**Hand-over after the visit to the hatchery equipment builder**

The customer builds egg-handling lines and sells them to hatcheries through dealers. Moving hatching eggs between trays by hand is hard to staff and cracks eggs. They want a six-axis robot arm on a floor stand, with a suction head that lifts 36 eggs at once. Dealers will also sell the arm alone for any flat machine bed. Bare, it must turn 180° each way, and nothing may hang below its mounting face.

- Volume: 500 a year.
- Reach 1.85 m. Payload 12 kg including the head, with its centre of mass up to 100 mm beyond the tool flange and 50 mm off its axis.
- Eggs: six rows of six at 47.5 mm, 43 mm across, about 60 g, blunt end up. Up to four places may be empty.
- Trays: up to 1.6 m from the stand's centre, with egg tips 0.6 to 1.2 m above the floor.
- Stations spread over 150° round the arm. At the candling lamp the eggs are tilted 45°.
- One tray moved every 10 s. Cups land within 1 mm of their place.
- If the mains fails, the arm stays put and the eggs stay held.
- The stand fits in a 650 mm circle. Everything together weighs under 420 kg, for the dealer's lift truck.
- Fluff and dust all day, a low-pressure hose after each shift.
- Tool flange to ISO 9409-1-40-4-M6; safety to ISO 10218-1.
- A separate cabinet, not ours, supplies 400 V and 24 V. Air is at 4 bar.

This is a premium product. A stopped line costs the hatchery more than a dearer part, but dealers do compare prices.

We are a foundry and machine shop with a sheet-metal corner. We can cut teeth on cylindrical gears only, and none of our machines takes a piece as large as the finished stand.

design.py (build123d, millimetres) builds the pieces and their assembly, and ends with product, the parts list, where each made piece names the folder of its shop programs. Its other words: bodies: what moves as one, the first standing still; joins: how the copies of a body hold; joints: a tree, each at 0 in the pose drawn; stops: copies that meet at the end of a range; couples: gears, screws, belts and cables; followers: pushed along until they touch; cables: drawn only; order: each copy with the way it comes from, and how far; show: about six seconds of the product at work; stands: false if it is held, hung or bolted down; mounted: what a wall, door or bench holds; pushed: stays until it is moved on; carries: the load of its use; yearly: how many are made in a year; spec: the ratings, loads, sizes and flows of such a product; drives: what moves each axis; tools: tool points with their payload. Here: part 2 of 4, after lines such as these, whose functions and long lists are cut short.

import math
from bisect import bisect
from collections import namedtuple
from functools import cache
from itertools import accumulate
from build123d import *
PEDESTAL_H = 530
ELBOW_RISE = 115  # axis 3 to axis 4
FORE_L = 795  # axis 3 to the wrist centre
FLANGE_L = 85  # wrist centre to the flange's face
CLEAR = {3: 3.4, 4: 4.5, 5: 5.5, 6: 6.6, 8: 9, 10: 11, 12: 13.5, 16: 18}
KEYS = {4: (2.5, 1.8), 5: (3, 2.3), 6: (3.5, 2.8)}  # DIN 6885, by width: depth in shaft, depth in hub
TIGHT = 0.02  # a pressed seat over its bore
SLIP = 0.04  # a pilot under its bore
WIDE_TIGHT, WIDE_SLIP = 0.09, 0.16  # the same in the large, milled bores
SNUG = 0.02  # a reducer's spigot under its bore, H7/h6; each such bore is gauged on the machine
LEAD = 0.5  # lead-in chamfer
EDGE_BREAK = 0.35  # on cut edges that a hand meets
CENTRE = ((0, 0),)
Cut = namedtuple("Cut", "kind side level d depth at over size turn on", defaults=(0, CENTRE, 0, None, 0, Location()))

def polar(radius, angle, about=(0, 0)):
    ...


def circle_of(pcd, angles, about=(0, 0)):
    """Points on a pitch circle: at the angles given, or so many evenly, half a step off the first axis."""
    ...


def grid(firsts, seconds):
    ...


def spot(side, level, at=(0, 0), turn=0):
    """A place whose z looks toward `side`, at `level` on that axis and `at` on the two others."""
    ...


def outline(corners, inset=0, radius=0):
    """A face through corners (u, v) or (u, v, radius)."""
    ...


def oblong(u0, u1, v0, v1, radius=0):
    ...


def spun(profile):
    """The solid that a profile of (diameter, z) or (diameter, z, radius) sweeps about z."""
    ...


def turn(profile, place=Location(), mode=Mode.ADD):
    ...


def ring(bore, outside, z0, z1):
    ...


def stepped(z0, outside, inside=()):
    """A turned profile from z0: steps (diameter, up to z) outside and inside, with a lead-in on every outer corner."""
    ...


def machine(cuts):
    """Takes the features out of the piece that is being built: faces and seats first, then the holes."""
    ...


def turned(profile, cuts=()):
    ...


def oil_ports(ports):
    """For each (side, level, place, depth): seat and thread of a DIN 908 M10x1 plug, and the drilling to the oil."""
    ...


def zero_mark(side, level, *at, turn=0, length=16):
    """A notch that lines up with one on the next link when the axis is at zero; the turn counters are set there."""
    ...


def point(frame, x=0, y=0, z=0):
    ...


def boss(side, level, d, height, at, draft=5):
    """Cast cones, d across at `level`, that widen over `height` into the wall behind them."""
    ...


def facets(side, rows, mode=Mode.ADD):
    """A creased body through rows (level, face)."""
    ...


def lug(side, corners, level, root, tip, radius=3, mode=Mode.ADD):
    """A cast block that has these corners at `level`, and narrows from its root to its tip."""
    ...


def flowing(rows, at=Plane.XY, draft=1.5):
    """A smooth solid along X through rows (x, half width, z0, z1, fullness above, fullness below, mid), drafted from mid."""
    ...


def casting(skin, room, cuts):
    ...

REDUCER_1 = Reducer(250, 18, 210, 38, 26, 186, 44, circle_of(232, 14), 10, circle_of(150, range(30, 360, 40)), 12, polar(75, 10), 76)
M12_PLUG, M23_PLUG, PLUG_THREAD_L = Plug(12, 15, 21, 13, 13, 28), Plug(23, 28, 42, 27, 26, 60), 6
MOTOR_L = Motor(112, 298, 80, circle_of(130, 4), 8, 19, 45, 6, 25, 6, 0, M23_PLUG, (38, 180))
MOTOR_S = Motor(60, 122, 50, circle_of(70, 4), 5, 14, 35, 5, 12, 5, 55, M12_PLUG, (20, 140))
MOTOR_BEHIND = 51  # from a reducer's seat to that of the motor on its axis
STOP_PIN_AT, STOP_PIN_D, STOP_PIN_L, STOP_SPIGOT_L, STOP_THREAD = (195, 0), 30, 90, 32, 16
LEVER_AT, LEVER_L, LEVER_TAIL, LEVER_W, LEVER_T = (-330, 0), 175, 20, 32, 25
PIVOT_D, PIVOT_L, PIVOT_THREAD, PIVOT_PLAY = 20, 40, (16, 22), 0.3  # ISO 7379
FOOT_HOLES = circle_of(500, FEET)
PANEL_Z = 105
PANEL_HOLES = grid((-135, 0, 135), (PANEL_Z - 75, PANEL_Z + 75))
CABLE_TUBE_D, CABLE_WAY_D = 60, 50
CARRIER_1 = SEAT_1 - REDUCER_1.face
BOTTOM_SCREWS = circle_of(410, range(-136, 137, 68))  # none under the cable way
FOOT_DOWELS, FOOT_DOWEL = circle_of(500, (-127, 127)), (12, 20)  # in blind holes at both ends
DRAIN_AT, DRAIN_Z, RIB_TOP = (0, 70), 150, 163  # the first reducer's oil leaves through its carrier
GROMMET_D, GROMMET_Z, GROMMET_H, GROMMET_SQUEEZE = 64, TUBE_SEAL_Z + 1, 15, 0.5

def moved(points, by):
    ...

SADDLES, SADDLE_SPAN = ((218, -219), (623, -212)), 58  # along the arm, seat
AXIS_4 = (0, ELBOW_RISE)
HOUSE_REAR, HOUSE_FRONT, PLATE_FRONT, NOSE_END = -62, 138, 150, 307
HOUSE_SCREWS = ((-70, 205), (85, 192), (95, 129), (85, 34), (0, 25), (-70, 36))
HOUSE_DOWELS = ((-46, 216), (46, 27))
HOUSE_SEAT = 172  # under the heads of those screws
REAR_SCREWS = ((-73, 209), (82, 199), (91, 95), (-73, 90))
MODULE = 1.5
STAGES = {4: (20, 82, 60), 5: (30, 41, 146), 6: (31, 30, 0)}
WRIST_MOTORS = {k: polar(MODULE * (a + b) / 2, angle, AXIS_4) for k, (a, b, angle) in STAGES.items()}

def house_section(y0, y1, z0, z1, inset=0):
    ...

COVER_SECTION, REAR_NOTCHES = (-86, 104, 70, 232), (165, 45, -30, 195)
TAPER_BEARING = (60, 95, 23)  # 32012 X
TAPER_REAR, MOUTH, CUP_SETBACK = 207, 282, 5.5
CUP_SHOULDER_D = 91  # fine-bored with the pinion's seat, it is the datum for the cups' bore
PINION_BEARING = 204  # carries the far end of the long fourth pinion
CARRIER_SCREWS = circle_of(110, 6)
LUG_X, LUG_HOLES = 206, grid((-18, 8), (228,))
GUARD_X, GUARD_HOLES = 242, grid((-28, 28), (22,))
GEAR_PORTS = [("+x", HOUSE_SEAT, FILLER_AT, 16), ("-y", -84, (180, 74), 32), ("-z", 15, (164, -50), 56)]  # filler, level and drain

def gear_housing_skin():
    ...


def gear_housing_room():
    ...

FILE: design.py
GEAR_HOUSING_CUTS = [
    Cut("flat", "-x", PLATE_FRONT, 204, at=[(10, 126)], over=4, size=238),
    Cut("drill", "-x", PLATE_FRONT, CLEAR[8], 24, HOUSE_SCREWS),
    Cut("ream", "-x", PLATE_FRONT, 6, 11, HOUSE_DOWELS),
    Cut("pocket", "-x", PINION_BEARING, 46, 0, [WRIST_MOTORS[4]], 6),
    Cut("bore", "-x", PINION_BEARING, 37, 7, [WRIST_MOTORS[4]]),
    Cut("pocket", "-x", PINION_BEARING + 7, 33, 1, [WRIST_MOTORS[4]]),
    Cut("bore", "-x", TAPER_REAR - 4, CUP_SHOULDER_D, CUP_SETBACK + 5, [AXIS_4]),
    Cut("face", "+x", NOSE_END, 150, at=[AXIS_4], over=4),
    Cut("bore", "+x", NOSE_END, 126, NOSE_END - MOUTH, [AXIS_4]),
    Cut("bore", "+x", MOUTH, TAPER_BEARING[1], MOUTH - TAPER_REAR - CUP_SETBACK, [AXIS_4]),
    Cut("tap", "+x", MOUTH, 5, 11, moved(CARRIER_SCREWS, AXIS_4)),
    Cut("pocket", "+x", HOUSE_SEAT, 16, 0, HOUSE_SCREWS, 4),
    Cut("pocket", "+x", LUG_X, 40, 0, LUG_HOLES, 20),
    Cut("tap", "+x", LUG_X, 8, 16, LUG_HOLES),
    Cut("pocket", "+x", GUARD_X, 20, 0, GUARD_HOLES, 20),
    Cut("tap", "+x", GUARD_X, 8, 16, GUARD_HOLES),
    *oil_ports(GEAR_PORTS),
    zero_mark("-z", ELBOW_RISE - 72, (NOSE_END - 6, 0), turn=90),
]


def make_gear_housing():
    return casting(gear_housing_skin(), gear_housing_room(), GEAR_HOUSING_CUTS)


# ---------------------------------------------------------------- forearm and fork
FORE_START, WRIST_SEAT, WRIST_SEAM = NOSE_END + 2, 636, 650
# along the forearm, half width, half height, fullness
FORE_ROWS = [(FORE_START, 72, 72, 2), (326, 71, 71, 2), (340, 61, 61, 2), (356, 49, 49, 2), (385, 46, 46, 2), (460, 43, 43, 2), (560, 41, 41, 2),
             (586, 43, 43, 2.1), (612, 58, 55, 2.7), (640, 73, 64, 3.2)]
SPINDLE_SCREWS, SPINDLE_DOWEL = circle_of(100, 8), (50, 0)
WRIST_SCREWS, WRIST_DOWELS = grid((-38, 38), (-49, 49)), grid((0,), (-50, 50))
CHEEK_R, CHEEK_IN, CHEEK_FLOOR, CHEEK_OUT = 68, 29.5, 43, 70
LAY_Y = 48  # the lay shafts, either side of axis 4
LAY_AT = grid((-LAY_Y, LAY_Y), (0,))
GEAR_FLOOR, LAY_REAR, LAY_FRONT = 683, 686, 726
COVER_BORE = 104
FLOAT = 0.6  # behind the free bearing of a shaft, for tolerances and heat
# Lip seals behind both bearings of the drive tube, and in its rear end, keep the grease in elbow and wrist and the forearm dry
TRACK_D, TRACK_SEAL_D, SHAFT_SEAL_D, INNER_SEAL_W = 28, 35, 19, 5
FRONT_BEARING = WRIST_SEAM - 11
FRONT_SEAL = FRONT_BEARING - 1 - INNER_SEAL_W
# One plug for the spur gears and one in each cheek; axis 4 turns them down to drain and up to fill
FORK_PORTS = [("-z", -63, (667, -18), 46), *(("-z", -64, (FORE_L, y), 15) for y in (-53, 53))]


@cache
def forearm_skin():
    with BuildPart() as skin:
        add(flowing([(x, wide, -high, high, n, n, 0) for x, wide, high, n in FORE_ROWS], draft=0))
        facets("+x", [(630, wrist_section(inset=11)), (638, wrist_section(inset=0.5)), (WRIST_SEAM, wrist_section(inset=0.5))])
        lug("+z", [(570, -16), (604, -16), (604, 16), (570, 16)], 47, 34, 47, 4)  # pad and pip on top
        boss("+z", 45, 10, 8, [(560, 0)])
        for y, z in WRIST_SCREWS:  # channels to the wrist's screws
            sign = 1 if z > 0 else -1
            facets("+z", [(sign * 41, oblong(590, WRIST_SEAT - 3, y - 8, y + 8, 3)), (sign * 70, oblong(589, WRIST_SEAT - 2, y - 9, y + 9, 3))], Mode.SUBTRACT)
    return skin.part


def wrist_section(ridge=80, flank=77, top=58, high=66, inset=0):
    side = [(top, -high, 15), (flank, -16, 20), (ridge, 0, 20), (flank, 16, 20), (top, high, 15)]
    return outline(side + [(-y, -z, r) for y, z, r in side], inset)


@cache
def forearm_room():
    return spot("+x", 0) * spun([(0, FORE_START - 8), (76, FORE_START - 8), (76, 385, 50), (66, 570, 20), (66, 610, 10), (30, 628), (30, WRIST_SEAM + 8), (0, WRIST_SEAM + 8)])


FOREARM_CUTS = [
    Cut("face", "-x", FORE_START, 150, over=8),
    Cut("bore", "-x", FORE_START, 120, 3),
    Cut("tap", "-x", FORE_START + 3, 8, 18, SPINDLE_SCREWS),
    Cut("ream", "-x", FORE_START + 3, 6, 10, [SPINDLE_DOWEL]),
    Cut("flat", "+x", WRIST_SEAM, 168, over=8, size=140),
    Cut("pocket", "+x", WRIST_SEAM, 20, 6, LAY_AT),
    Cut("bore", "+x", WRIST_SEAM, 37, WRIST_SEAM - FRONT_BEARING + FLOAT),
    Cut("bore", "+x", FRONT_BEARING - FLOAT, TRACK_SEAL_D, FRONT_BEARING - FLOAT - FRONT_SEAL),
    Cut("pocket", "+x", FRONT_SEAL, 33, 8),
    Cut("drill", "+x", WRIST_SEAM, CLEAR[8], 16, WRIST_SCREWS),
    Cut("ream", "+x", WRIST_SEAM, 6, 10, WRIST_DOWELS),
    *[Cut("slot", side, z, 11, 0, grid((WRIST_SEAT - 5.5,), (-38, 38)), 28, 24) for side, z in (("+z", 41.5), ("-z", -41.5))],
    zero_mark("-z", -72, (FORE_START + 6, 0), turn=90),
]


def make_forearm():
    return casting(forearm_skin(), forearm_room(), FOREARM_CUTS)


@cache
def fork_skin():
    with BuildPart() as cheeks:
        turn(ring(0, 2 * CHEEK_R, -80, 80), spot("+y", 0, (FORE_L, 0)))
        draft = outline([(CHEEK_OUT + 1.5, -70), (CHEEK_OUT + 4, 0), (CHEEK_OUT + 1.5, 70), (-CHEEK_OUT - 1.5, 70), (-CHEEK_OUT - 4, 0), (-CHEEK_OUT - 1.5, -70)])
        facets("+x", [(FORE_L - 70, draft), (FORE_L + 70, draft)], Mode.INTERSECT)
    with BuildPart() as skin:
        facets("+x", [(WRIST_SEAM, wrist_section()), (684, wrist_section(high=67)), (735, wrist_section(74, 72, 64, 69)), (FORE_L, wrist_section(71, 69, 66, 67))])
        facets("+x", [(x, outline([(out, 0, 5), (out - 9, 9), (9 - out, 9), (-out, 0, 5), (9 - out, -9), (out - 9, -9)]))
                      for x, out in ((668, 78), (678, 86), (732, 79))])  # a rib along each lay shaft
        add(cheeks.part)
        for side, sign in (("+z", 1), ("-z", -1)):  # recesses that the flange swings into
            facets(side, [(44 * sign, oblong(692, 804, -32, 32, 5)), (72 * sign, oblong(676, 805, -35, 35, 5))], Mode.SUBTRACT)
        add(cheeks.part)
    return skin.part


@cache
def fork_room():
    gap = 2 * CHEEK_R + 1
    half = [(gap, CHEEK_IN), (52, CHEEK_IN), (52, CHEEK_FLOOR + 3), (97, CHEEK_FLOOR + 3), (98, CHEEK_OUT + 8), (0, CHEEK_OUT + 8)]
    with BuildPart() as room:
        turn([(d, -y) for d, y in half[::-1]] + half, spot("+y", 0, (FORE_L, 0)))
        facets("+x", [(x, oblong(-LAY_Y, LAY_Y, -9, 9)) for x in (WRIST_SEAM - 8, GEAR_FLOOR - 3)])
        for at in CENTRE + LAY_AT:
            end = FORE_L - 35 if at[0] else GEAR_FLOOR + 18
            turn([(0, WRIST_SEAM - 8), (49, WRIST_SEAM - 8), (49, GEAR_FLOOR - 3), (23, GEAR_FLOOR - 3), (23, end), (0, end)], spot("+x", 0, at))
    return room.part


FORK_CUTS = [
    Cut("flat", "-x", WRIST_SEAM, 168, over=8, size=140),
    Cut("pocket", "-x", WRIST_SEAM, 54, GEAR_FLOOR - WRIST_SEAM, CENTRE + LAY_AT),
    Cut("bore", "-x", GEAR_FLOOR, 28, 21 + FLOAT),
    Cut("pocket", "-x", GEAR_FLOOR + 21 + FLOAT, 22, 2),
    Cut("bore", "-x", GEAR_FLOOR, 32, LAY_FRONT - GEAR_FLOOR, LAY_AT),
    Cut("groove", "-x", LAY_REAR - 1.3, 33.7, 1.3, LAY_AT, size=32),
    Cut("pocket", "-x", LAY_FRONT, 28, 34, LAY_AT),
    Cut("tap", "-x", WRIST_SEAM, 8, 20, WRIST_SCREWS),
    Cut("ream", "-x", WRIST_SEAM, 6, 10, WRIST_DOWELS),
    *[cut for side, sign in (("-y", -1), ("+y", 1)) for cut in (
        Cut("face", side, sign * CHEEK_OUT, 2 * CHEEK_R + 2, at=[(FORE_L, 0)], over=8),
        Cut("bore", side, sign * CHEEK_OUT, COVER_BORE, CHEEK_OUT - CHEEK_FLOOR, [(FORE_L, 0)]),
        Cut("bore", side, sign * CHEEK_FLOOR, 65, 7, [(FORE_L, 0)]),
        Cut("bore", side, sign * (CHEEK_FLOOR - 7), 60, 8, [(FORE_L, 0)]))],
    *oil_ports(FORK_PORTS),
    zero_mark("+z", CHEEK_R, (FORE_L, CHEEK_IN + 6)),
]


def make_fork():
    return casting(fork_skin(), fork_room(), FORK_CUTS)


# ---------------------------------------------------------------- pedestal
PEDESTAL_D, PEDESTAL_WALL, TOP_D, TOP_HOLE, TOP_T, RING_T = 558, 4, 580, 340, 23, 12
# No machine takes the whole pedestal, so the top is never welded. It is faced loose, bedded in epoxy on a welded ring, which takes up that
# ring's warp, and screwed from below once the bed has set
RING_D, TOP_RING_HOLE, TOP_SCREWS = PEDESTAL_D - 2 * PEDESTAL_WALL - 0.4, 460, circle_of(500, 12)
TOP_PLATE_T, TOP_LAND_D = 25, 370  # the clamps hold it by a land round its hole, so the whole seat is cut in one go
TOP_FACE = Cut("face", "+z", TOP_T, TOP_D + 4, over=TOP_PLATE_T - TOP_T, size=TOP_LAND_D)
SHELL_HOLE = (106, 438, 8)  # degrees round, z, diameter
HAND_HOLE = (50, 50, 230, 25)  # at the back, for the floor anchors: degrees wide, from z, to z, corner
PEDESTAL_TOP_CUTS = [Cut("tap", "+z", TOP_T, 16, TOP_T, FOOT_HOLES), Cut("ream", "+z", TOP_T, FOOT_DOWEL[0], FOOT_DOWEL[1] / 2 + 0.5, FOOT_DOWELS),
                     Cut("tap", "-z", 0, 10, 14, TOP_SCREWS)]


def plate(face, thickness, holes=(), cuts=()):
    """A flat piece with cut holes (x, y, d) and machined features."""
    with BuildPart() as piece:
        with BuildSketch():
            add(face)
            for x, y, d in holes:
                with Locations((x, y)):
                    Circle(d / 2, mode=Mode.SUBTRACT)
        extrude(amount=thickness)
        machine(cuts)
    return piece.part


def disc(d):
    return Face(Wire.make_circle(d / 2))


def sized(points, d):
    return [(*p, d) for p in points]


def make_floor_ring():  # anchored from inside
    return plate(disc(RING_D), RING_T, [(0, 0, 400), *sized(circle_of(450, 6), CLEAR[16])])


def make_top_ring():
    return plate(disc(RING_D), RING_T, [(0, 0, TOP_RING_HOLE), *sized(TOP_SCREWS, CLEAR[10] + 1)])


def make_pedestal_shell():
    wide, low, high, corner = HAND_HOLE
    with BuildPart() as shell:
        turn(ring(PEDESTAL_D - 2 * PEDESTAL_WALL, PEDESTAL_D, 0, PEDESTAL_H - TOP_T))
        with BuildSketch(Plane.XZ.rotated((0, 0, 180 - wide / 2))) as opening:
            add(oblong(PEDESTAL_D / 2 - 10, PEDESTAL_D / 2 + 10, low, high))
        revolve(opening.sketch, Axis.Z, wide, mode=Mode.SUBTRACT)
        fillet([edge for edge in shell.edges().filter_by_position(Axis.Z, low - 1, high + 1) if edge.length < 2 * PEDESTAL_WALL], corner)
        chamfer([edge for face in shell.faces().filter_by(GeomType.CYLINDER) for wire in face.inner_wires() for edge in wire.edges()], EDGE_BREAK)
        angle, z, d = SHELL_HOLE
        machine([Cut("drill", "+x", PEDESTAL_D / 2, d, 2 * PEDESTAL_WALL, [(0, z)], 1, on=Rot(0, 0, angle))])
    return shell.part


def make_pedestal_top(cuts=(TOP_FACE, *PEDESTAL_TOP_CUTS)):
    return plate(disc(TOP_D), TOP_PLATE_T, [(0, 0, TOP_HOLE)], cuts)


# ---------------------------------------------------------------- spur gears
# band: where the teeth lie; outside, inside: the blank's steps, with None for the tip circle
# Each gear is thinned by its backlash. The wrist's spur meshes have 0.1, which leaves 0.14 of centre distance for the quench (0.05 a gear),
# the bores (0.03) and the seats (0.01); the bought bevels are shimmed to 0.02. That is 5.6, 7.8 and 9.3 minutes of arc on axes 4, 5 and 6,
# before motors 5 and 6 are slid into mesh.
BACKLASH, INPUT_BACKLASH, BEVEL_BACKLASH = 0.05, 0.08, 0.01
Gear = namedtuple("Gear", "module teeth band outside inside key cuts backlash", defaults=(0, (), BACKLASH))
SEAT_12, SEAT_25, FLANGE_SEAT, SEAT_60, SLIDE_25 = 12.006, 25.012, 25.006, 60.008, 24.99  # bearing seats k5, m5, k5, k5 and g5
SHIMS = {12: (18, 0.5), 15: (21, 0.5), 22: (30, 0.5), 60: (75, 1)}  # DIN 988, by bore: outside, and the nominal pack that is made up to suit
# DIN 471 and DIN 472, by shaft or bore: groove, thickness, width of the ring, height of the lugs, their holes and the gap between them
Circlip = namedtuple("Circlip", "groove t wide lug hole gap")
CIRCLIPS = {12: Circlip(11.5, 1, 1.8, 3.3, 1.7, 3.3), 25: Circlip(23.9, 1.2, 3, 4.4, 2, 4.2),
            28: Circlip(29.4, 1.2, 2.9, 4.8, 2, 5.4), 32: Circlip(33.7, 1.2, 3.2, 5.4, 2.5, 6.6), 47: Circlip(49.5, 1.75, 4.4, 6.4, 2.5, 7.3)}
CLIP_PLAY = 0.1
# Both gears of the drive tube bear with a nose on their bearing's inner ring, and have a recess for the circlip that keeps them there.
TUBE_NOSE, CLIP_RECESS = 28, 35
CENTRE_GEAR_SCREWS, WHEEL_4_SCREWS, WHEEL_4_DOWEL = circle_of(86, 6), circle_of(49, 8), (24.5, 0)
PINION_BORE_L, WRIST_GEAR_L = 31, 29  # each is longer than the shaft in it, so that the end screw clamps it
GEARS = {
    "Centre gear": Gear(2, 84, (23, 41), [(100, 23), (None, 41)], [(70, 41)],
                        cuts=[Cut("pocket", "+z", 41, 11, 7, CENTRE_GEAR_SCREWS), Cut("drill", "+z", 34, CLEAR[6], 35, CENTRE_GEAR_SCREWS)], backlash=INPUT_BACKLASH),
    "Pinion 1": Gear(2, 21, (17, 38), [(34, 17), (None, 38)], [(19, 38)], 6, backlash=INPUT_BACKLASH),
    "Pinion 4": Gear(MODULE, STAGES[4][0], (42, 60.5), [(26, 42), (None, 60.5), (SLIDE_25, 68)], [(MOTOR_S.shaft, PINION_BORE_L), (19.5, 68)], 5),
    "Pinion 5": Gear(MODULE, STAGES[5][0], (22, 34), [(24, 22), (None, 34)], [(MOTOR_S.shaft, 34)], 5),
    "Pinion 6": Gear(MODULE, STAGES[6][0], (10, 20), [(24, 10), (None, 20), (24, 34)], [(MOTOR_S.shaft, 34)], 5),
    "Wheel 4": Gear(MODULE, STAGES[4][1], (0, 14), [(None, 14), (72, 20)], [(35, 14), (TAPER_BEARING[0], 20)],  # the recess, H6, centres it
                    cuts=[Cut("drill", "-z", 0, CLEAR[5], 15, WHEEL_4_SCREWS), Cut("ream", "-z", 0, 6, 16, [WHEEL_4_DOWEL])]),
    "Wheel 5": Gear(MODULE, STAGES[5][1], (0, 12), [(None, 12), (38, 19), (33, 34), (TUBE_NOSE, 35)], [(CLIP_RECESS, 6), (25, 35)], 5),
    "Wheel 6": Gear(MODULE, STAGES[6][1], (3, 13), [(19, 3), (None, 13)], [(12, 13)], 4),
    "Tube gear": Gear(MODULE, 32, (7, 19), [(TUBE_NOSE, 1), (35, 7), (None, 19)], [(25, 16), (CLIP_RECESS, 19)], 5),
    "Wrist gear": Gear(MODULE, 32, (1, 13), [(18, 1), (None, 13), (24, WRIST_GEAR_L - 1), (18, WRIST_GEAR_L)], [(12, WRIST_GEAR_L)], 4,
                       [Cut("tap", "-z", 1, 4, 12, circle_of(34, (90, 270)))]),  # a push fit; the threads take a puller
}


def gear_blank(gear):
    return stepped(0, [(d or gear.module * (gear.teeth + 2), z) for d, z in gear.outside], gear.inside)


def gear_bore(gear):
    return min(d for d, _ in gear.inside)


def gap_flank(module, teeth, backlash):
    """Radius and half angle of a tooth gap from root to past the tip: an involute of 20 degrees."""
    pitch, pressure = module * teeth / 2, math.radians(20)
    involute = lambda r: math.tan(a := math.acos(min(1, pitch * math.cos(pressure) / r))) - a
    radii = [pitch + k * module for k in (-1.25, -0.9, -0.6, -0.4, -0.2, 0, 0.4, 0.8, 1.3)]
    return [(r, (math.pi * module / 2 + backlash) / (2 * pitch) - involute(pitch) + involute(r)) for r in radii]


def keyway(width, bore, z0, z1):
    add(Solid.extrude(Pos(0, 0, z0) * oblong(0, bore / 2 + KEYS[width][1], -width / 2, width / 2), (0, 0, z1 - z0)), mode=Mode.SUBTRACT)


def spur(name):
    gear = GEARS[name]
    flanks = [[(*polar(r, side * math.degrees(a)), gear.band[0]) for r, a in gap_flank(gear.module, gear.teeth, gear.backlash)] for side in (-1, 1)]
    gap = Face(Wire([*map(Edge.make_spline, flanks), *(Edge.make_line(flanks[0][k], flanks[1][k]) for k in (0, -1))]))
    gap = Solid.extrude(gap, (0, 0, gear.band[1] - gear.band[0]))
    with BuildPart() as piece:
        turn(gear_blank(gear))
        machine(gear.cuts)
        if gear.key:
            keyway(gear.key, gear_bore(gear), 0, gear.outside[-1][1])
        add([Rot(0, 0, (k + 0.5) * 360 / gear.teeth) * gap for k in range(gear.teeth)], mode=Mode.SUBTRACT)
    return piece.part


def make_centre_gear():
    return spur("Centre gear")


def make_pinion_1():
    return spur("Pinion 1")


def make_pinion_4():
    return spur("Pinion 4")


def make_pinion_5():
    return spur("Pinion 5")


def make_pinion_6():
    return spur("Pinion 6")


def make_wheel_4():
    return spur("Wheel 4")


def make_wheel_5():
    return spur("Wheel 5")


def make_wheel_6():
    return spur("Wheel 6")


def make_tube_gear():
    return spur("Tube gear")


def make_wrist_gear():
    return spur("Wrist gear")


# ---------------------------------------------------------------- shafts and other turned pieces
# Pieces along axis 4 keep the forearm's x as their z; trunnions, covers and the cross shaft count from the wrist centre.
TUBE_REAR, TUBE_FRONT, TUBE_BEARING = 165, 665, 200
SHAFT_D, SHAFT_REAR, SHAFT_GEAR_X, SHAFT_FRONT = 12, PLATE_FRONT - 8, 667, GEAR_FLOOR + 21
TUBE_D, TUBE_BORE, TRACK_L, TUBE_START, TUBE_GEAR_X = 30, 16, 9, TUBE_REAR + 2, FRONT_BEARING + 7
REAR_SEAL, SHAFT_SEAL = TUBE_BEARING + 8 + INNER_SEAL_W, TUBE_START + LEAD + INNER_SEAL_W  # the floors of their bores
GROOVE_D, GROOVE_W, TUBE_GROOVE_W = CIRCLIPS[12].groove, CIRCLIPS[12].t + CLIP_PLAY, CIRCLIPS[25].t + CLIP_PLAY
TUBE_GROOVES = (TUBE_REAR + GEARS["Wheel 5"].inside[0][1] - TUBE_GROOVE_W, TUBE_GEAR_X + GEARS["Tube gear"].inside[0][1])
SHAFT_GROOVES = (PLATE_FRONT + 13, SHAFT_GEAR_X - GROOVE_W)
WRIST_GEAR_X, LAY_PIN_X, CROSS_PIN_Y = 652, 740, 25
TILT_R, TILT_HALF, TRUNNION_END, CROWN_SHIM_T = 66, 27.5, 58.5, 0.5
TILT_PORTS = [("-y", -58, (x, 0), 46) for x in (-4, 18)]

# The cross shaft's end screw clamps crown wheel, shim and ball bearing against the collar; the needle bearing lies close behind the pinion.
NEEDLE_Y, COLLAR_Y, CROSS_BEARING_Y, CROWN_SEAT_Y, HOLLOW_END, CROWN_HUB_Y = 29, 42, 50, 58.5, 62, 83
HOLLOW_SCREW_SEAT = 48.5
# The flange's two bearings stand back to back on these shoulders of the tilting body. The end screw clamps both inner rings, the sleeve and
# the wheel against the shaft's collar; the shim behind the wheel sets the mesh, the one before it a preload of about 300 N.
REAR_SHOULDER, FRONT_SHOULDER, WHEEL_TOE = -39, 36, 10
WHEEL_BACK, SLEEVE_END = FRONT_SHOULDER - SHIMS[22][1], WHEEL_TOE - SHIMS[15][1]
NEEDLE_SEAT = 24 - TIGHT  # N6
STOP_NECK, STOP_RELIEF, STOP_END = 13, STOP_SPIGOT_L + 4, STOP_SPIGOT_L + 20  # the pin enters the frame at its full diameter, and seats on the bore's floor
CARRIER_GAP = 0.2  # under the seal carrier's flange, so that its screws clamp the cups
TRUNNION_SCREWS, TRUNNION_DOWEL = circle_of(40, (60, 90, 120, 240, 270, 300)), (-20, 0)
FLANGE_SCREWS, FLANGE_DOWEL = circle_of(40, 4), (20, 0)  # ISO 9409-1-40-4-M6


def keyseat(width, length, d, z):
    return Cut("slot", "+x", d / 2, width, KEYS[width][0], [(0, z)], 1, length)


TURNED = {
    "Cable tube": (stepped(CARRIER_1 - 22, [(CABLE_TUBE_D + WIDE_TIGHT, GROMMET_Z - 2.5)], [(CABLE_WAY_D, GROMMET_Z - 2.5)]), []),
    "Stop pin": (stepped(-STOP_PIN_L, [(STOP_PIN_D - SLIP, STOP_SPIGOT_L), (STOP_NECK, STOP_RELIEF), (STOP_THREAD, STOP_END)]),
                 [Cut("flat", side, x, 24, at=[(0, 12 - STOP_PIN_L)], over=3, size=16) for side, x in (("+x", 13.5), ("-x", -13.5))]),
    "Spindle": (stepped(TUBE_BEARING, [(SEAT_60, MOUTH), (70, 297), (120 - WIDE_SLIP, FORE_START + 3)], [(37, TUBE_BEARING + 7), (TRACK_SEAL_D, REAR_SEAL), (33, FORE_START + 3)]),
                [Cut("tap", "-z", TUBE_BEARING, 5, 15, WHEEL_4_SCREWS), Cut("pocket", "-z", 297, 14, 8, SPINDLE_SCREWS), Cut("drill", "+z", FORE_START + 3, CLEAR[8], 8, SPINDLE_SCREWS),
                 Cut("ream", "-z", TUBE_BEARING, 6, 9, [WHEEL_4_DOWEL]), Cut("ream", "+z", FORE_START + 3, 6, 9, [SPINDLE_DOWEL])]),
    "Cup spacer": (stepped(TAPER_REAR + TAPER_BEARING[2], [(TAPER_BEARING[1] - 0.2, MOUTH - TAPER_BEARING[2])], [(86, MOUTH - TAPER_BEARING[2])]), []),
    "Seal carrier": (stepped(MOUTH - CUP_SETBACK, [(TAPER_BEARING[1] - 0.2, MOUTH + CARRIER_GAP), (126 - WIDE_SLIP, MOUTH + 13)], [(91, MOUTH), (86, MOUTH + 3), (90, MOUTH + 13)]),
                     [Cut("pocket", "+z", MOUTH + 13, 10, 6, CARRIER_SCREWS), Cut("drill", "+z", MOUTH + 7, CLEAR[5], 8, CARRIER_SCREWS)]),
    "Drive tube": (stepped(TUBE_START, [(SEAT_25, TUBE_BEARING + 7), (TRACK_D, TUBE_BEARING + 7 + TRACK_L), (TUBE_D, FRONT_BEARING - TRACK_L), (TRACK_D, FRONT_BEARING), (SEAT_25, TUBE_FRONT)],
                           [(SHAFT_SEAL_D, SHAFT_SEAL), (TUBE_BORE, TUBE_FRONT)]), [keyseat(5, 14, 25, TUBE_REAR + 17), keyseat(5, 14, 25, TUBE_GEAR_X + 8)]),
    "Drive shaft": ([(11.4, SHAFT_REAR), (SHAFT_D, SHAFT_REAR + 1),
                     *(p for z in SHAFT_GROOVES for p in ((SHAFT_D, z), (GROOVE_D, z), (GROOVE_D, z + GROOVE_W), (SHAFT_D, z + GROOVE_W))),
                     (SHAFT_D, SHAFT_FRONT - 1), (11.4, SHAFT_FRONT), (0, SHAFT_FRONT), (0, SHAFT_REAR)], [keyseat(4, 10, 12, 156.5), keyseat(4, 22, 12, 681.5)]),
    "Lay shaft": (stepped(WRIST_GEAR_X + 0.5, [(SEAT_12, LAY_REAR + 10), (16, LAY_FRONT - 10), (SEAT_12, 756)]),
                  [keyseat(4, 22, 12, 666.5), Cut("drill", "+x", 7, 4, 14, [(0, LAY_PIN_X)]), Cut("tap", "-z", WRIST_GEAR_X + 0.5, 4, 10)]),
    "Gear spacer": (stepped(WRIST_GEAR_X + WRIST_GEAR_L, [(17, LAY_REAR)], [(12.2, LAY_REAR)]), []),
    "Cross shaft": (stepped(15, [(SEAT_12, COLLAR_Y), (15.5, CROSS_BEARING_Y), (SEAT_12, CROWN_HUB_Y - 1)]),
                    [keyseat(4, 22, 12, CROWN_SEAT_Y + 11.5), Cut("drill", "+x", 7, 4, 14, [(0, CROSS_PIN_Y)]), Cut("tap", "+z", CROWN_HUB_Y - 1, 4, 10)]),
    "Drive trunnion": (stepped(TILT_HALF - 3, [(31 - SLIP, TILT_HALF), (50, CHEEK_FLOOR), (55, TRUNNION_END), (25 - SLIP, TRUNNION_END + 5)]),
                       [Cut("drill", "+z", TRUNNION_END, CLEAR[5], 33, TRUNNION_SCREWS), Cut("ream", "+z", TRUNNION_END, 6, 33, [TRUNNION_DOWEL])]),
    "Hollow trunnion": (stepped(TILT_HALF - 3, [(31 - SLIP, TILT_HALF), (50, CHEEK_FLOOR), (55, HOLLOW_END)], [(NEEDLE_SEAT, COLLAR_Y), (22, CROSS_BEARING_Y), (28, HOLLOW_END)]),
                        [Cut("groove", "+z", CROSS_BEARING_Y + 9.3, 29.4, 1.3, size=28), Cut("pocket", "+z", HOLLOW_END, 9, HOLLOW_END - HOLLOW_SCREW_SEAT, TRUNNION_SCREWS),
                         Cut("drill", "+z", HOLLOW_SCREW_SEAT, CLEAR[5], 22, TRUNNION_SCREWS)]),
    "Tool flange": (stepped(-47.5, [(15, FRONT_SHOULDER + 1), (FLANGE_SEAT, FRONT_SHOULDER + 12), (30, 63), (40, 73), (50, FLANGE_L)], [(0, FLANGE_L - 6), (25, FLANGE_L)]),
                    [keyseat(5, 20, 15, 23), Cut("tap", "+z", FLANGE_L, 6, 9, FLANGE_SCREWS), Cut("ream", "+z", FLANGE_L, 6, 8, [FLANGE_DOWEL]), Cut("tap", "-z", -47.5, 5, 13),
                     zero_mark("+y", 25, (0, 75), length=12)]),
    "Flange sleeve": (stepped(REAR_SHOULDER, [(19, SLEEVE_END)], [(15.5, SLEEVE_END)]), []),
    "Tilt body": (stepped(-TILT_HALF, [(2 * TILT_R, TILT_HALF)], [(31, TILT_HALF)]),
                  [Cut("flat", "+x", 61, 60, over=6, size=60), Cut("bore", "+x", 61, 47, 61 - FRONT_SHOULDER), Cut("groove", "+x", 49.85, 49.5, 1.85, size=47),
                   Cut("pocket", "+x", FRONT_SHOULDER, 43, 31), Cut("pocket", "+x", 5, 26, 45),
                   Cut("flat", "-x", -63, 60, over=6, size=60), Cut("bore", "-x", -63, 32, 63 + REAR_SHOULDER), Cut("slot", "-y", -56, 16, 0, [(-26, 0)], 10, 44),
                   *[Cut("tap", side, z, 5, 12, TRUNNION_SCREWS) for side, z in (("+z", TILT_HALF), ("-z", -TILT_HALF))],
                   Cut("ream", "-z", -TILT_HALF, 6, 9, [TRUNNION_DOWEL]), *oil_ports(TILT_PORTS),
                   zero_mark("-y", -TILT_R, (0, TILT_HALF - 6)), zero_mark("+x", 57.5, (-33, 0), turn=90, length=10)]),
    "Wrist cover": ([(99, 62), (COVER_BORE - 1, 62), (COVER_BORE - WIDE_SLIP, 63), (COVER_BORE - WIDE_SLIP, CHEEK_OUT), (2 * CHEEK_R - 4, CHEEK_OUT),
                     (2 * CHEEK_R, CHEEK_OUT + 0.7), (2 * CHEEK_R, 77, 6), (76, 86, 3), (70, 94, 2), (62, 94), (61, 95), (0, 95), (0, 91), (40, 91), (40, 79), (64, 79), (99, 72)],
                    []),  # set in sealant; a blade under the bevelled rim lifts it off
}


def make_cable_tube():
    return turned(*TURNED["Cable tube"])


def make_stop_pin():
    return turned(*TURNED["Stop pin"])


def make_spindle():
    return turned(*TURNED["Spindle"])


def make_cup_spacer():
    return turned(*TURNED["Cup spacer"])


def make_seal_carrier():
    return turned(*TURNED["Seal carrier"])


def make_drive_tube():
    with BuildPart() as tube:
        add(turned(*TURNED["Drive tube"]))
        for z in TUBE_GROOVES:
            turn(ring(CIRCLIPS[25].groove, TUBE_D, z, z + TUBE_GROOVE_W), mode=Mode.SUBTRACT)
    return tube.part


def make_drive_shaft():
    return turned(*TURNED["Drive shaft"])


def make_lay_shaft():
    return turned(*TURNED["Lay shaft"])


def make_gear_spacer():
    return turned(*TURNED["Gear spacer"])


def make_crown_shim():  # cut in several thicknesses, to set the mesh of axis 5
    return plate(disc(54), CROWN_SHIM_T, [(0, 0, 25.5), (*TRUNNION_DOWEL, 6.5), *sized(TRUNNION_SCREWS, CLEAR[5])])


LEVER_CUTS = [Cut("ream", "+z", LEVER_T, PIVOT_D, LEVER_T + 1)]


def make_stop_lever():
    return plate(oblong(-LEVER_TAIL, LEVER_L, -LEVER_W / 2, LEVER_W / 2), LEVER_T, cuts=LEVER_CUTS)


def make_cross_shaft():
    return turned(*TURNED["Cross shaft"])


def make_drive_trunnion():
    return turned(*TURNED["Drive trunnion"])


def make_hollow_trunnion():
    return turned(*TURNED["Hollow trunnion"])


def make_tool_flange():
    return turned(*TURNED["Tool flange"])


def make_flange_sleeve():
    return turned(*TURNED["Flange sleeve"])


def make_tilt_body():
    return turned(*TURNED["Tilt body"])


def make_wrist_cover():
    return turned(*TURNED["Wrist cover"])


# ---------------------------------------------------------------- bent brackets
# base: x0, x1, y0, y1 of the part that stays flat. An arm leaves it toward `heading`; each leg: bend angle, length, holes.
Bracket = namedtuple("Bracket", "t base holes arms")
Arm = namedtuple("Arm", "heading offset width legs")
CORNER, BEND_RADIUS = 6, {3: 3, 4: 4, 5: 8, 6: 9}  # inside, by thickness
HOSE_D, HOLDER_H, HOLDER_PITCH = 42, 58, 36
BASE_HOLDER, FRAME_HOLDER, ELBOW_HOLDER = (74, -30), (110, 0), (37, 32)  # along the last leg, turn
VALVE_HOLES, EJECTOR_HOLES, FOOT_SCREWS = grid((14, 31), (-9, 9)), grid((14, 31), (0,)), grid((12,), (-18, 18))


def holder_holes(along, angle):
    return sized(circle_of(HOLDER_PITCH, (angle, angle + 180), (along, 0)), CLEAR[6])


def head_leg(heading, offset, holes=()):
    return Arm(heading, offset, 68, [(-90, 44, holes), (90, 21, sized(FOOT_SCREWS, CLEAR[4]))])


BRACKETS = {
    "Base bracket": Bracket(5, (-28, 28, -73, 18), sized(grid((-15, 15), (0,)), CLEAR[8]), [Arm(270, 0, 56, [(-90, 117, holder_holes(*BASE_HOLDER))])]),
    "Frame bracket": Bracket(6, (-30, 181, -28, 28), sized(grid((-15, 15), (0,)), CLEAR[8]), [Arm(0, 0, 56, [(-57, 123, ()), (-33, 145, holder_holes(*FRAME_HOLDER))])]),
    "Saddle": Bracket(4, (-32, 32, -15, 15), holder_holes(0, 0), [Arm(a, 0, 30, [(-90, 32, ()), (90, 25, [(SADDLE_SPAN - 44, 0, CLEAR[6])])]) for a in (0, 180)]),
    "Elbow bracket": Bracket(5, (-30, 20, 216, 261), sized(LUG_HOLES, CLEAR[8]), [Arm(90, 5, 50, [(90, 82, holder_holes(*ELBOW_HOLDER))])]),
    "Cable guard": Bracket(3, (-55, 45, -36, 33), sized(GUARD_HOLES, CLEAR[8]) + sized(grid((-47, 37), (-20, 8)), 5), [Arm(270, 0, 100, [(-60, 16, ())])]),
    "Head bracket": Bracket(3, (-82, 94, -72, 72), [*sized(FLANGE_SCREWS, CLEAR[6]), (*FLANGE_DOWEL[::-1], 6.3), (0, 0, 20)],
                            [head_leg(0, -8), head_leg(90, -28), head_leg(180, 8, sized(EJECTOR_HOLES, CLEAR[4])), head_leg(270, 28, sized(VALVE_HOLES, CLEAR[3]))]),
}
RELIEF = 5  # where a narrower arm leaves the base, the base's edge stands back by this


def arm_root(bracket, arm):
    x0, x1, y0, y1 = bracket.base
    return Rot(0, 0, arm.heading) * Pos({0: x1, 90: y1, 180: -x0, 270: -y0}[arm.heading], arm.offset)


def bend_centre(t, angle):
    return t + BEND_RADIUS[t] if angle > 0 else -BEND_RADIUS[t]


def leg_places(bracket, arm):
    """Where each bend begins, and where the flat leg after it does."""
    place, out = arm_root(bracket, arm), []
    for angle, length, _ in arm.legs:
        centre = bend_centre(bracket.t, angle)
        leg = place * Pos(0, 0, centre) * Rot(0, -angle, 0) * Pos(0, 0, -centre)
        out.append((place, leg))
        place = leg * Pos(length, 0)
    return out


def leg_face(arm, k):
    r, half, length = CORNER * (k == len(arm.legs) - 1), arm.width / 2, arm.legs[k][1]
    return outline([(0, -half, 0), (length, -half, r), (length, half, r), (0, half, 0)])


def base_faces(bracket):
    x0, x1, y0, y1 = bracket.base
    if len(bracket.arms) == 4:
        necks = [arm_root(bracket, arm) * oblong(-RELIEF - 1, 0, -arm.width / 2, arm.width / 2) for arm in bracket.arms]
        return [oblong(x0 + RELIEF, x1 - RELIEF, y0 + RELIEF, y1 - RELIEF, CORNER), *necks]
    bent = {arm.heading for arm in bracket.arms}
    return [outline([(x, y, 0 if bent & sides else CORNER) for x, y, sides in ((x0, y0, {180, 270}), (x1, y0, {270, 0}), (x1, y1, {0, 90}), (x0, y1, {90, 180}))])]


def folded(name):
    bracket = BRACKETS[name]
    t = bracket.t
    with BuildPart() as piece:
        add(plate(base_faces(bracket), t, bracket.holes))
        for arm in bracket.arms:
            edge = Plane.YZ * oblong(-arm.width / 2, arm.width / 2, 0, t)
            for k, ((angle, _, holes), (bend, leg)) in enumerate(zip(arm.legs, leg_places(bracket, arm))):
                add(bend * Solid.revolve(edge, abs(angle), Axis((0, 0, bend_centre(t, angle)), (0, -angle, 0))))
                add(leg * plate(leg_face(arm, k), t, holes))
    return piece.part


def leg_of(name, arm=0, leg=-1):
    return leg_places(BRACKETS[name], BRACKETS[name].arms[arm])[leg][1]


def make_base_bracket():
    return folded("Base bracket")


def make_frame_bracket():
    return folded("Frame bracket")


def make_saddle():
    return folded("Saddle")


def make_elbow_bracket():
    return folded("Elbow bracket")


def make_cable_guard():
    return folded("Cable guard")


def make_head_bracket():
    return folded("Head bracket")


# ---------------------------------------------------------------- connector plate and boards
WASHERS = {5: (5.3, 10, 1), 6: (6.4, 12, 1.6), 16: (17, 30, 3)}  # ISO 7089; those in a gasket's holes set its squeeze
GRIPS = {d: round(0.97 * WASHERS[d][1], 1) for d in (5, 6)}  # holes in rubber that keep such a washer captive
PANEL_T, GASKET_T, STANDOFF_H, BOARD_T = 4, 2, 30, 1.6
GASKET_OUTER, GASKET_INNER = (146, 86, 10), (125, 65, 12)  # half length, half width, corner
POWER_AT, SIGNAL_AT, BUTTONS = (-92, 0), (-48, -35), grid(range(-28, 78, 21), (42,))
# ISO 10218-1: each brake button lies 6 deep in a well of a guard, where only a fingertip reaches it
BUTTON_GUARD_AT, BUTTON_GUARD, BUTTON_WELL, BUTTON_GUARD_SCREWS = ((BUTTONS[0][0] + BUTTONS[-1][0]) / 2, BUTTONS[0][1]), (150, 30, 12), 18, grid((-68, 68), (0,))
POWER_SCREWS, EARTH_AT = grid((-16, 16), (-51.5, 51.5)), (-58, 54)
BATTERY_AT, BATTERY_SCREWS = (82, -21), grid((36,), (-14, 0))  # the screws stand clear of the board above
Board = namedtuple("Board", "at length width")
BRAKE_BOARD, MEASURING_BOARD = Board((25, 42), 150, 38), Board((42, -21), 140, 76)


def board_holes(board):
    return grid((5 - board.length / 2, board.length / 2 - 5), (5 - board.width / 2, board.width / 2 - 5))


STANDOFFS = tuple(p for b in (BRAKE_BOARD, MEASURING_BOARD) for p in moved(board_holes(b), b.at))
PANEL_SCREWS = moved(PANEL_HOLES, (0, -PANEL_Z))
PANEL_CUTS = [Cut("tap", "+z", PANEL_T, d, PANEL_T, at, size=fine) for d, fine, at in (
    (3, None, STANDOFFS), (4, None, moved(POWER_SCREWS, POWER_AT) + moved(BATTERY_SCREWS, BATTERY_AT) + moved(BUTTON_GUARD_SCREWS, BUTTON_GUARD_AT) + (EARTH_AT,)),
    (12, 1, BUTTONS), (20, 1.5, [SIGNAL_AT]))]
BUTTON_GUARD_CUTS = [Cut("drill", "+z", BUTTON_GUARD[2], d, BUTTON_GUARD[2] + 1, at)
                     for d, at in ((BUTTON_WELL, [(x - BUTTON_GUARD_AT[0], 0) for x, _ in BUTTONS]), (CLEAR[4], BUTTON_GUARD_SCREWS))]


def make_connector_plate(cuts=PANEL_CUTS):
    return plate(oblong(-147, 147, -87, 87, 10) - Pos(*POWER_AT) * oblong(-18, 18, -43, 43, 2), PANEL_T, sized(PANEL_SCREWS, CLEAR[6]), cuts)  # cut-out: size 16B housing


def make_button_guard():
    length, width, thickness = BUTTON_GUARD
    return plate(oblong(-length / 2, length / 2, -width / 2, width / 2), thickness, cuts=BUTTON_GUARD_CUTS)


def make_plate_gasket():
    outer, inner = (oblong(-x, x, -y, y, r) for x, y, r in (GASKET_OUTER, GASKET_INNER))
    return plate(outer - inner, GASKET_T, sized(PANEL_SCREWS, GRIPS[6]))


REAR_GASKET_T, REAR_GASKET_WIDE = 1.2, 22


def make_rear_gasket():
    return plate(house_section(*COVER_SECTION) - house_section(*COVER_SECTION, REAR_GASKET_WIDE), REAR_GASKET_T, sized(REAR_SCREWS, GRIPS[5]))


BOTTOM_T, WEEP_D = 2, 8  # condensate drains into the pedestal


def make_bottom_plate():
    return plate(disc(428), BOTTOM_T, [(0, 0, WEEP_D), *sized(BOTTOM_SCREWS, CLEAR[5])])


def bare_board(board):
    return plate(oblong(-board.length / 2, board.length / 2, -board.width / 2, board.width / 2), BOARD_T, sized(board_holes(board), 3.2))


def make_brake_board():
    return bare_board(BRAKE_BOARD)


def make_measuring_board():
    return bare_board(MEASURING_BOARD)


def make_buffer():
    with BuildPart() as pad:
        extrude(oblong(-29, 29, -29, 29, 4), amount=10, taper=5)
        turn([(0, 0), (GRIPS[6], 0), (GRIPS[6] + 0.1, 2), (19, 2), (20, 10), (0, 10)], mode=Mode.SUBTRACT)  # the screw's head lies under the face
    return pad.part


# ---------------------------------------------------------------- suction head
CUP_PITCH = 47.5
ROWS = [(k - 2.5) * CUP_PITCH for k in range(6)]
ARM_T, ARM_HEADING, ARM_D, ARM_BORE, ARM_START, ARM_END, ARM_CLAMP_AT = 6, 74, 22, 17, 86, 222, 198
CARRIER_TOP, CARRIER_T, RAIL_Z = -62, 10, -84
RAIL_D, HEADER_D, GALLERY, RAIL_HALF = 16, 22, 10, 140
BAR_T, BAR_Y = 8, 100
HEAD_PLACE = Pos(0, 0, -ARM_T - BRACKETS["Head bracket"].t)
CARRIER_HOLES = [tuple(point(leg_of("Head bracket", k), *p)[:2]) for k in range(4) for p in FOOT_SCREWS]
SLEEVE_NUT_D = 6  # as long as the plate is thick: the screws clamp steel on steel, and the acrylic only hangs on the nuts' heads
CARRIER_CUTS = [Cut("drill", "+z", CARRIER_T, SLEEVE_NUT_D + 0.2, CARRIER_T + 1, CARRIER_HOLES)]
RAIL_CUTS = [Cut("tap", "+x", RAIL_D / 2, 5, 5, grid((0,), ROWS)), Cut("drill", "+y", RAIL_D / 2, 7, RAIL_D + 1)]
HEADER_CUTS = [Cut("pocket", "+y", HEADER_D / 2, RAIL_D + 0.1, HEADER_D + 0.3, grid((0,), ROWS)), Cut("tap", "+x", HEADER_D / 2, 5, 8, [(0, -CUP_PITCH)])]


def make_hose_arm_plate():
    neck = outline([(0, -25), (ARM_START + 25, -25, 3), (ARM_START + 25, -ARM_D / 2 - 0.1), (ARM_START, -ARM_D / 2 - 0.1),
                    (ARM_START, ARM_D / 2 + 0.1), (ARM_START + 25, ARM_D / 2 + 0.1), (ARM_START + 25, 25, 3), (0, 25)])
    return plate([disc(64), Rot(0, 0, ARM_HEADING) * neck], ARM_T, BRACKETS["Head bracket"].holes)


def make_hose_arm():
    return turned(ring(ARM_BORE, ARM_D, ARM_START, ARM_END))


def make_carrier_plate(cuts=CARRIER_CUTS):
    return plate(oblong(-128, 128, -112, 112, 6), CARRIER_T, [(-CUP_PITCH, 0, 18)], cuts)


def make_cross_bar():
    top = CARRIER_TOP - CARRIER_T - RAIL_Z
    return plate(outline([(-132, -13, 6), (132, -13, 6), (132, top), (-132, top)]), BAR_T, sized(grid(ROWS, (0,)), RAIL_D + 0.2))


def make_rail():
    return turned(ring(GALLERY, RAIL_D, -RAIL_HALF, RAIL_HALF), RAIL_CUTS)


def make_header():
    with BuildPart() as header:
        with BuildSketch():
            Rectangle(HEADER_D, HEADER_D)
            Circle(GALLERY / 2, mode=Mode.SUBTRACT)
        extrude(amount=RAIL_HALF, both=True)
        machine(HEADER_CUTS)
    return header.part


END_PLUG = [(0, 9), (18, 9, 3), (19, 0), (GALLERY + 1, 0), (GALLERY + 0.8, -7), (GALLERY - 0.4, -9), (6.4, -9), (5.6, 5, 1), (0, 5)]
CUP_OUTSIDE = [(13, 0), (14, -8, 2), (25, -12, 4), (27, -17, 2), (34, -21, 4), (36, -29)]
CUP_INSIDE = [(33, -29), (31, -22, 3), (24, -18, 3), (22, -13.5, 3), (6.2, -9), (6, 0)]


def make_end_plug():
    return turned(END_PLUG)


def make_suction_cup():
    return turned(CUP_OUTSIDE + CUP_INSIDE)


EGG_D, EGG_BLUNT, EGG_POINT = 43, 25, 34


def make_egg():
    with BuildPart() as egg:
        with BuildSketch(Plane.XZ):
            with BuildLine():
                EllipticalCenterArc((0, 0), EGG_D / 2, EGG_BLUNT, start_angle=0, arc_size=90)
                EllipticalCenterArc((0, 0), EGG_D / 2, EGG_POINT, start_angle=270, arc_size=90)
                Line((0, -EGG_POINT), (0, EGG_BLUNT))
            make_face()
        revolve(axis=Axis.Z)
    return egg.part


# ---------------------------------------------------------------- bought parts
HEADS = {3: (5.5, 2.5), 4: (7, 3), 5: (8.5, 4), 6: (10, 5), 8: (13, 6), 10: (16, 8), 12: (18, 10), 16: (24, 14)}  # ISO 4762: head, key


def prism(face, z0, z1, mode=Mode.ADD):
    add(Solid.extrude(Pos(0, 0, z0) * face, (0, 0, z1 - z0)), mode=mode)


def hexagon(flats):
    return outline(circle_of(flats / math.cos(math.radians(30)), 6))


def make_screw(d, length, head=None):
    across, key, high = head or (*HEADS[d], d)
    with BuildPart() as screw:
        turn([(0, -length), (0.85 * d, -length), (d, 0.075 * d - length), (d, 0), (across, 0), (across, 0.9 * high), (across - 0.2 * high, high), (0, high)])
        prism(hexagon(key), high - 0.55 * d, high, Mode.SUBTRACT)
    return screw.part


def make_set_screw(d, length):
    with BuildPart() as screw:
        turn(stepped(-length, [(d, 0)]))
        prism(hexagon(d / 2), -0.4 * d, 0, Mode.SUBTRACT)
    return screw.part


def make_fitting(profile, flats, z0, z1):
    with BuildPart() as fitting:
        prism(hexagon(flats) - disc(0.8 * flats), z0, z1)
        turn(profile)
    return fitting.part


def make_shoulder_screw(head=30, high=14, key=10, neck=13.2):
    (thread, length), shoulder = PIVOT_THREAD, PIVOT_D - SLIP
    with BuildPart() as screw:
        turn(stepped(-length, [(thread, -4), (neck, 0), (shoulder, PIVOT_L), (head, PIVOT_L + high)]))
        prism(hexagon(key), PIVOT_L + high - 8.8, PIVOT_L + high, Mode.SUBTRACT)
    return screw.part


def make_diamond_pin(d, length, shank):
    """The round shank is a press fit, H7/p6. The head bears on two lands, at +y and -y, and lets its hole lie 0.12 off either way along x."""
    head, land, waist = d - SLIP, d / 6, 0.6 * d
    flank = [(land / 2, -head / 2), (waist / 2, 0), (land / 2, head / 2)]
    with BuildPart() as pin:
        turn([(0, 0), (d - 2 * LEAD, 0), (d + TIGHT, LEAD), (d + TIGHT, shank - LEAD), (head, shank), (head, length - LEAD), (head - 2 * LEAD, length), (0, length)])
        prism(disc(2 * d) - outline(flank + [(-x, -y) for x, y in flank]), shank, length, Mode.SUBTRACT)
    return pin.part


def make_sleeve_nut():
    with BuildPart() as nut:
        turn([(0, -2.5), (4, -2.5), (4, -CARRIER_T), (SLEEVE_NUT_D, -CARRIER_T), (SLEEVE_NUT_D, 0), (12, 0), (12, 0.9, 0.4), (0, 0.9)])
        prism(hexagon(3), -1.6, 0.9, Mode.SUBTRACT)
    return nut.part


def make_bearing_ring(bore, outside, width, inner):
    """A shielded ball bearing; the outer ring holds the balls."""
    d = lambda f: bore + f * (outside - bore)
    half = [(bore, 0.3), (bore + 0.6, 0), (d(0.32), 0)] if inner else [(outside, 0.3), (outside - 0.6, 0), (d(0.7), 0), (d(0.7), 0.3), (d(0.32) + 0.06, 0.3)]
    return turned(half + [(a, width - z) for a, z in half[::-1]])


def make_thin_bearing_ring(bore, outside, width, inner):
    d = lambda f: bore + f * (outside - bore)
    half = [(bore, 0.3), (bore + 0.6, 0), (d(0.32), 0), (d(0.32), 0.25 * width), (d(0.75), 0.25 * width)] if inner else [(outside, 0), (d(0.6), 0), (d(0.6), 0.245 * width), (d(0.755), 0.245 * width)]
    return turned(half + [(a, width - z) for a, z in half[::-1]])


def make_needle_bearing_ring(bore, outside, width, inner):
    """The outer ring holds the needles."""
    return turned(stepped(0, [(bore + 4 if inner else outside, width)], [(bore if inner else bore + 4 + SLIP, width)]))


def make_taper_bearing_ring(bore, outside, width, inner):
    """Cone with rollers, or cup; the rollers' large ends look down."""
    if not inner:
        return turned([(outside - 5, CUP_SETBACK), (outside, CUP_SETBACK), (outside, width), (outside - 14.4, width)])
    with BuildPart() as cone:
        turn([(bore, 0), (bore + 20, 0), (bore + 20, 4.6), (bore + 14.6, 4), (bore + 7.4, width - 2), (bore + 9, width - 2), (bore + 9, width), (bore, width)])
        roller = Pos(outside / 2 - 6.4, 0, 4.5) * Rot(0, -13.3, 0) * spun([(0, 0), (7.9, 0), (6.9, 16), (0, 16)])
        add([Rot(0, 0, a) * roller for a in range(0, 360, 15)])
    return cone.part


def make_lip_seal(bore, outside, width):
    d = lambda f: bore + f * (outside - bore)
    return turned([(d(0.2), 0), (outside, 0), (outside, width), (d(0.72), width), (d(0.72), 0.3 * width), (d(0.35), 0.3 * width), (d(0.3), 0.95 * width), (bore, 0.72 * width)])


def make_circlip(clip, on_shaft):
    """The ring thins toward its two lugs."""
    side = 1 if on_shaft else -1
    seat, free = disc(clip.groove), Pos(-side * 0.2 * clip.wide, 0) * disc(clip.groove + side * 1.6 * clip.wide)
    tips, eye, across = disc(clip.groove + 2 * side * clip.lug), clip.groove / 2 + side * (clip.lug - clip.hole), clip.gap / 2 + clip.hole
    with BuildPart() as circlip:
        with BuildSketch():
            add(tips - seat if on_shaft else seat - tips)
            add(oblong(0, clip.groove, -across - clip.hole, across + clip.hole), mode=Mode.INTERSECT)
            add(free - seat if on_shaft else seat - free)
            add(oblong(0, clip.groove, -clip.gap / 2, clip.gap / 2), mode=Mode.SUBTRACT)
            with Locations(*grid((math.sqrt(eye ** 2 - across ** 2),), (-across, across))):
                Circle(clip.hole / 2, mode=Mode.SUBTRACT)
        extrude(amount=clip.t)
    return circlip.part


def make_key(width, length):
    with BuildPart() as key:
        with BuildSketch():
            SlotOverall(length, width)
        extrude(amount=width)
        chamfer(key.edges().filter_by(Plane.XY), 0.2 if width < 5 else 0.3)
    return key.part


def make_spring_pin(d, length):
    with BuildPart() as pin:
        turn([(0.6 * d, 0), (0.8 * d, 0), (d, -0.75), (d, 0.75 - length), (0.8 * d, -length), (0.6 * d, -length)])
        prism(oblong(-0.24, 0.24, -d, 0), -length, 0, Mode.SUBTRACT)
    return pin.part


def make_bevel(teeth, mate, face, hub, bore, cuts=(), key=0):
    """A straight bevel gear for square shafts, apex at the origin, body below; hub: its profile from the rim's back to the toe."""
    cone, reach = math.atan2(teeth, mate), MODULE * math.hypot(teeth, mate) / 2
    c, s, toe = math.cos(cone), math.sin(cone), 1 - face / reach
    back = lambda h, f=1: (2 * f * (reach * s + h * c), f * (h * s - reach * c))  # h above the pitch cone, at f of the cone distance
    virtual = teeth / c
    heel = [(back(r - MODULE * virtual / 2), a / c) for r, a in gap_flank(MODULE, virtual, BEVEL_BACKLASH)]
    flanks = [[Vector(*polar(d / 2, side * math.degrees(a)), z) for (d, z), a in heel] for side in (-1, 1)]
    gap = Solid.make_loft([Wire([Edge.make_spline([p * f for p in flanks[0]]), Edge.make_line(flanks[0][-1] * f, flanks[1][-1] * f),
                                 Edge.make_spline([p * f for p in flanks[1][::-1]]), Edge.make_line(flanks[1][0] * f, flanks[0][0] * f)]) for f in (toe - 0.03, 1.03)], ruled=True)
    with BuildPart() as gear:
        turn([back(-1.6 * MODULE, toe), back(MODULE, toe), back(MODULE), back(-1.6 * MODULE), *hub])
        machine(cuts)
        if key:
            keyway(key, bore, -60, 0)
        add([Rot(0, 0, (k + 0.5) * 360 / teeth) * gap for k in range(teeth)], mode=Mode.SUBTRACT)
    return gear.part


def reducer_cuts(r):
    """In the output's face; the first reducer hangs upside down, and has an oil hole through its carrier."""
    seen = lambda *points: [(x, -y if r is REDUCER_1 else y) for x, y in points]
    cuts = [Cut("tap", "+z", r.face, r.tap, 1.6 * r.tap, seen(*r.taps)), Cut("ream", "+z", r.face, 6, 8, seen(r.dowel))]
    return cuts + [Cut("drill", "+z", r.face, 8, r.face + r.back, seen(DRAIN_AT))] * (r is REDUCER_1)


def make_reducer_case(r):
    inside, spigot = r.output + 1, r.body - SNUG
    return turned([(inside, -r.back), (spigot - 2, -r.back), (spigot, 1 - r.back), (spigot, 0), (r.outside, 0), (r.outside, r.flange), (r.body, r.flange), (r.body, r.front),
                   (inside + 11, r.front), (inside + 11, r.front - 7), (inside, r.front - 7), (inside, r.front - 28), (inside - 12, r.front - 28),
                   (inside - 12, 20 - r.back), (inside, 20 - r.back)], [Cut("drill", "+z", r.flange, CLEAR[r.screw], r.flange, r.holes)])


def make_reducer_output(r):
    waist = r.output - 24 - SLIP
    middle = [(64, r.face), (64, 31), (r.bore + 6, 31), (r.bore + 6, 24), (r.bore, 24)] if r is REDUCER_1 else [(0, r.face), (0, 21), (r.bore, 21)]
    return turned([(r.bore, 1 - r.back), (r.output - 4, 1 - r.back), (r.output - 4, 7.97 - r.back), (waist, 7.97 - r.back), (waist, r.front - 15.97),
                   (r.output - SLIP, r.front - 15.97), (r.output - SLIP, r.face), *middle], reducer_cuts(r))


INPUT_1_END, INPUT_SCREW_SEAT = -39, 13
INPUT_1_CUTS = [Cut("tap", "-z", INPUT_1_END, 6, 13, CENTRE_GEAR_SCREWS)]


def make_reducer_input(r):
    if r is REDUCER_1:
        d = r.bore - 0.1
        return turned(stepped(INPUT_1_END - 3, [(70 - SLIP, INPUT_1_END), (100, -r.back), (d, 24.05), (d + 5, 30.95)], [(64, 30.95)]), INPUT_1_CUTS)
    floor = MOTOR_L.reach - MOTOR_BEHIND
    with BuildPart() as gear:
        turn(stepped(-40, [(r.bore - 1, 5), (20, 20)], [(MOTOR_L.shaft, floor), (CLEAR[6], INPUT_SCREW_SEAT), (11, 20)]))
        keyway(MOTOR_L.key, MOTOR_L.shaft, -40, floor)
    return gear.part


def motor_levels(m):
    """Along a motor: front bearing, stator's ends, brake's ends, rear bearing, end of the case, end of the cover."""
    return [m.head + round(f * m.length) for f in (0.05, 0.18, 0.56, 0.65, 0.76, 0.79, 0.87, 1)]


def motor_sockets(m):
    """For power and for the resolver."""
    apart, z = m.sockets
    return [Cut("tap", "+y", m.side / 2 + 3, plug.thread, PLUG_THREAD_L + 0.5, [(side * apart / 2, z)], size=1) for side, plug in ((-1, m.plug), (1, M12_PLUG))]


def motor_outline(m):
    h, c = m.side / 2, m.side / 2 - max(11, 0.16 * m.side)
    corner = [(h, c - 3), (c + 3, c, 2), (c, c + 3, 2), (c - 3, h)]  # a flute, for the key
    return outline([(*polar(math.hypot(*p[:2]), math.degrees(math.atan2(p[1], p[0])) + a), *p[2:]) for a in (0, 90, 180, 270) for p in corner])

def make_motor_case(m):
    front, start, _, _, brake, rear, end, _ = motor_levels(m)
    h, seat, room, wide = m.side / 2, m.journal + 16, m.side - 14, round(0.045 * m.length)
    with BuildPart() as case:
        prism(motor_outline(m), m.head, end)
        if not m.head:
            for a in (0, 90, 180, 270):  # cooling flutes
                for y in (-0.24 * m.side, 0.24 * m.side):
                    prism(Rot(0, 0, a) * oblong(h - 2, h + 1, y - 6, y + 6), 30, end - 12, Mode.SUBTRACT)
            prism(oblong(-h, h, -h, h, 6), 0, 12)
            turn(ring(0, m.pilot - SLIP, -4, 0))
            turn(ring(m.pilot + 2, m.pilot + 7.4, 0, 1.55), mode=Mode.SUBTRACT)  # O-ring groove
            machine([Cut("drill", "+z", 12, CLEAR[m.screw], 12, m.holes)])
        for socket in motor_sockets(m):
            boss("+y", socket.level, socket.d + 5, 6, socket.at)
        turn([(0, -5), (m.journal + 0.2, -5), (m.journal + 0.2, front), (seat, front), (seat, front + wide), (room, front + wide), (room, brake), (seat, brake),
              (seat, rear + wide), (m.journal + 2, rear + wide), (m.journal + 2, end), (0, end)], mode=Mode.SUBTRACT)
        machine(motor_sockets(m))
    return case.part


def resolver_size(m):
    return min(m.side - 20, 72)


def make_motor_cover(m):
    end, top = motor_levels(m)[-2:]
    with BuildPart() as cover:
        prism(motor_outline(m), end, top)
        chamfer(cover.edges().group_by(Axis.Z)[-1], 1.5)
        if not m.head:  # a slanted face with two sunk screws
            slant = Pos(0, 7 - m.side / 2, top - 11) * Rot(57, 0, 0)
            add(slant * Solid.extrude(oblong(-m.side, m.side, -30, 30), (0, 0, 20)), mode=Mode.SUBTRACT)
            for x in (-24, 24):
                turn([(0, -0.5), (7, -0.5), (7, -3), (9, -3), (9, 1), (0, 1)], slant * Pos(x, 0), Mode.SUBTRACT)
                add(slant * Solid.extrude(Pos(x, 0) * hexagon(3), (0, 0, -2.5)), mode=Mode.SUBTRACT)
        turn(ring(0, resolver_size(m), end, top - 3), mode=Mode.SUBTRACT)
    return cover.part


def make_motor_stator(m):
    _, start, end, *_ = motor_levels(m)
    d, gap, coil = m.side - 14, round(0.5 * m.side), round(0.055 * m.length)
    return turned([(gap, start), (gap + 3, start), (gap + 3, start - coil, 1), (d - 5, start - coil, 1), (d - 5, start), (d, start),
                   (d, end), (d - 5, end), (d - 5, end + coil, 1), (gap + 3, end + coil, 1), (gap + 3, end), (gap, end)])


def shaft_end(m):
    return Cut("tap", "-z", -m.reach, m.end_screw, 15)
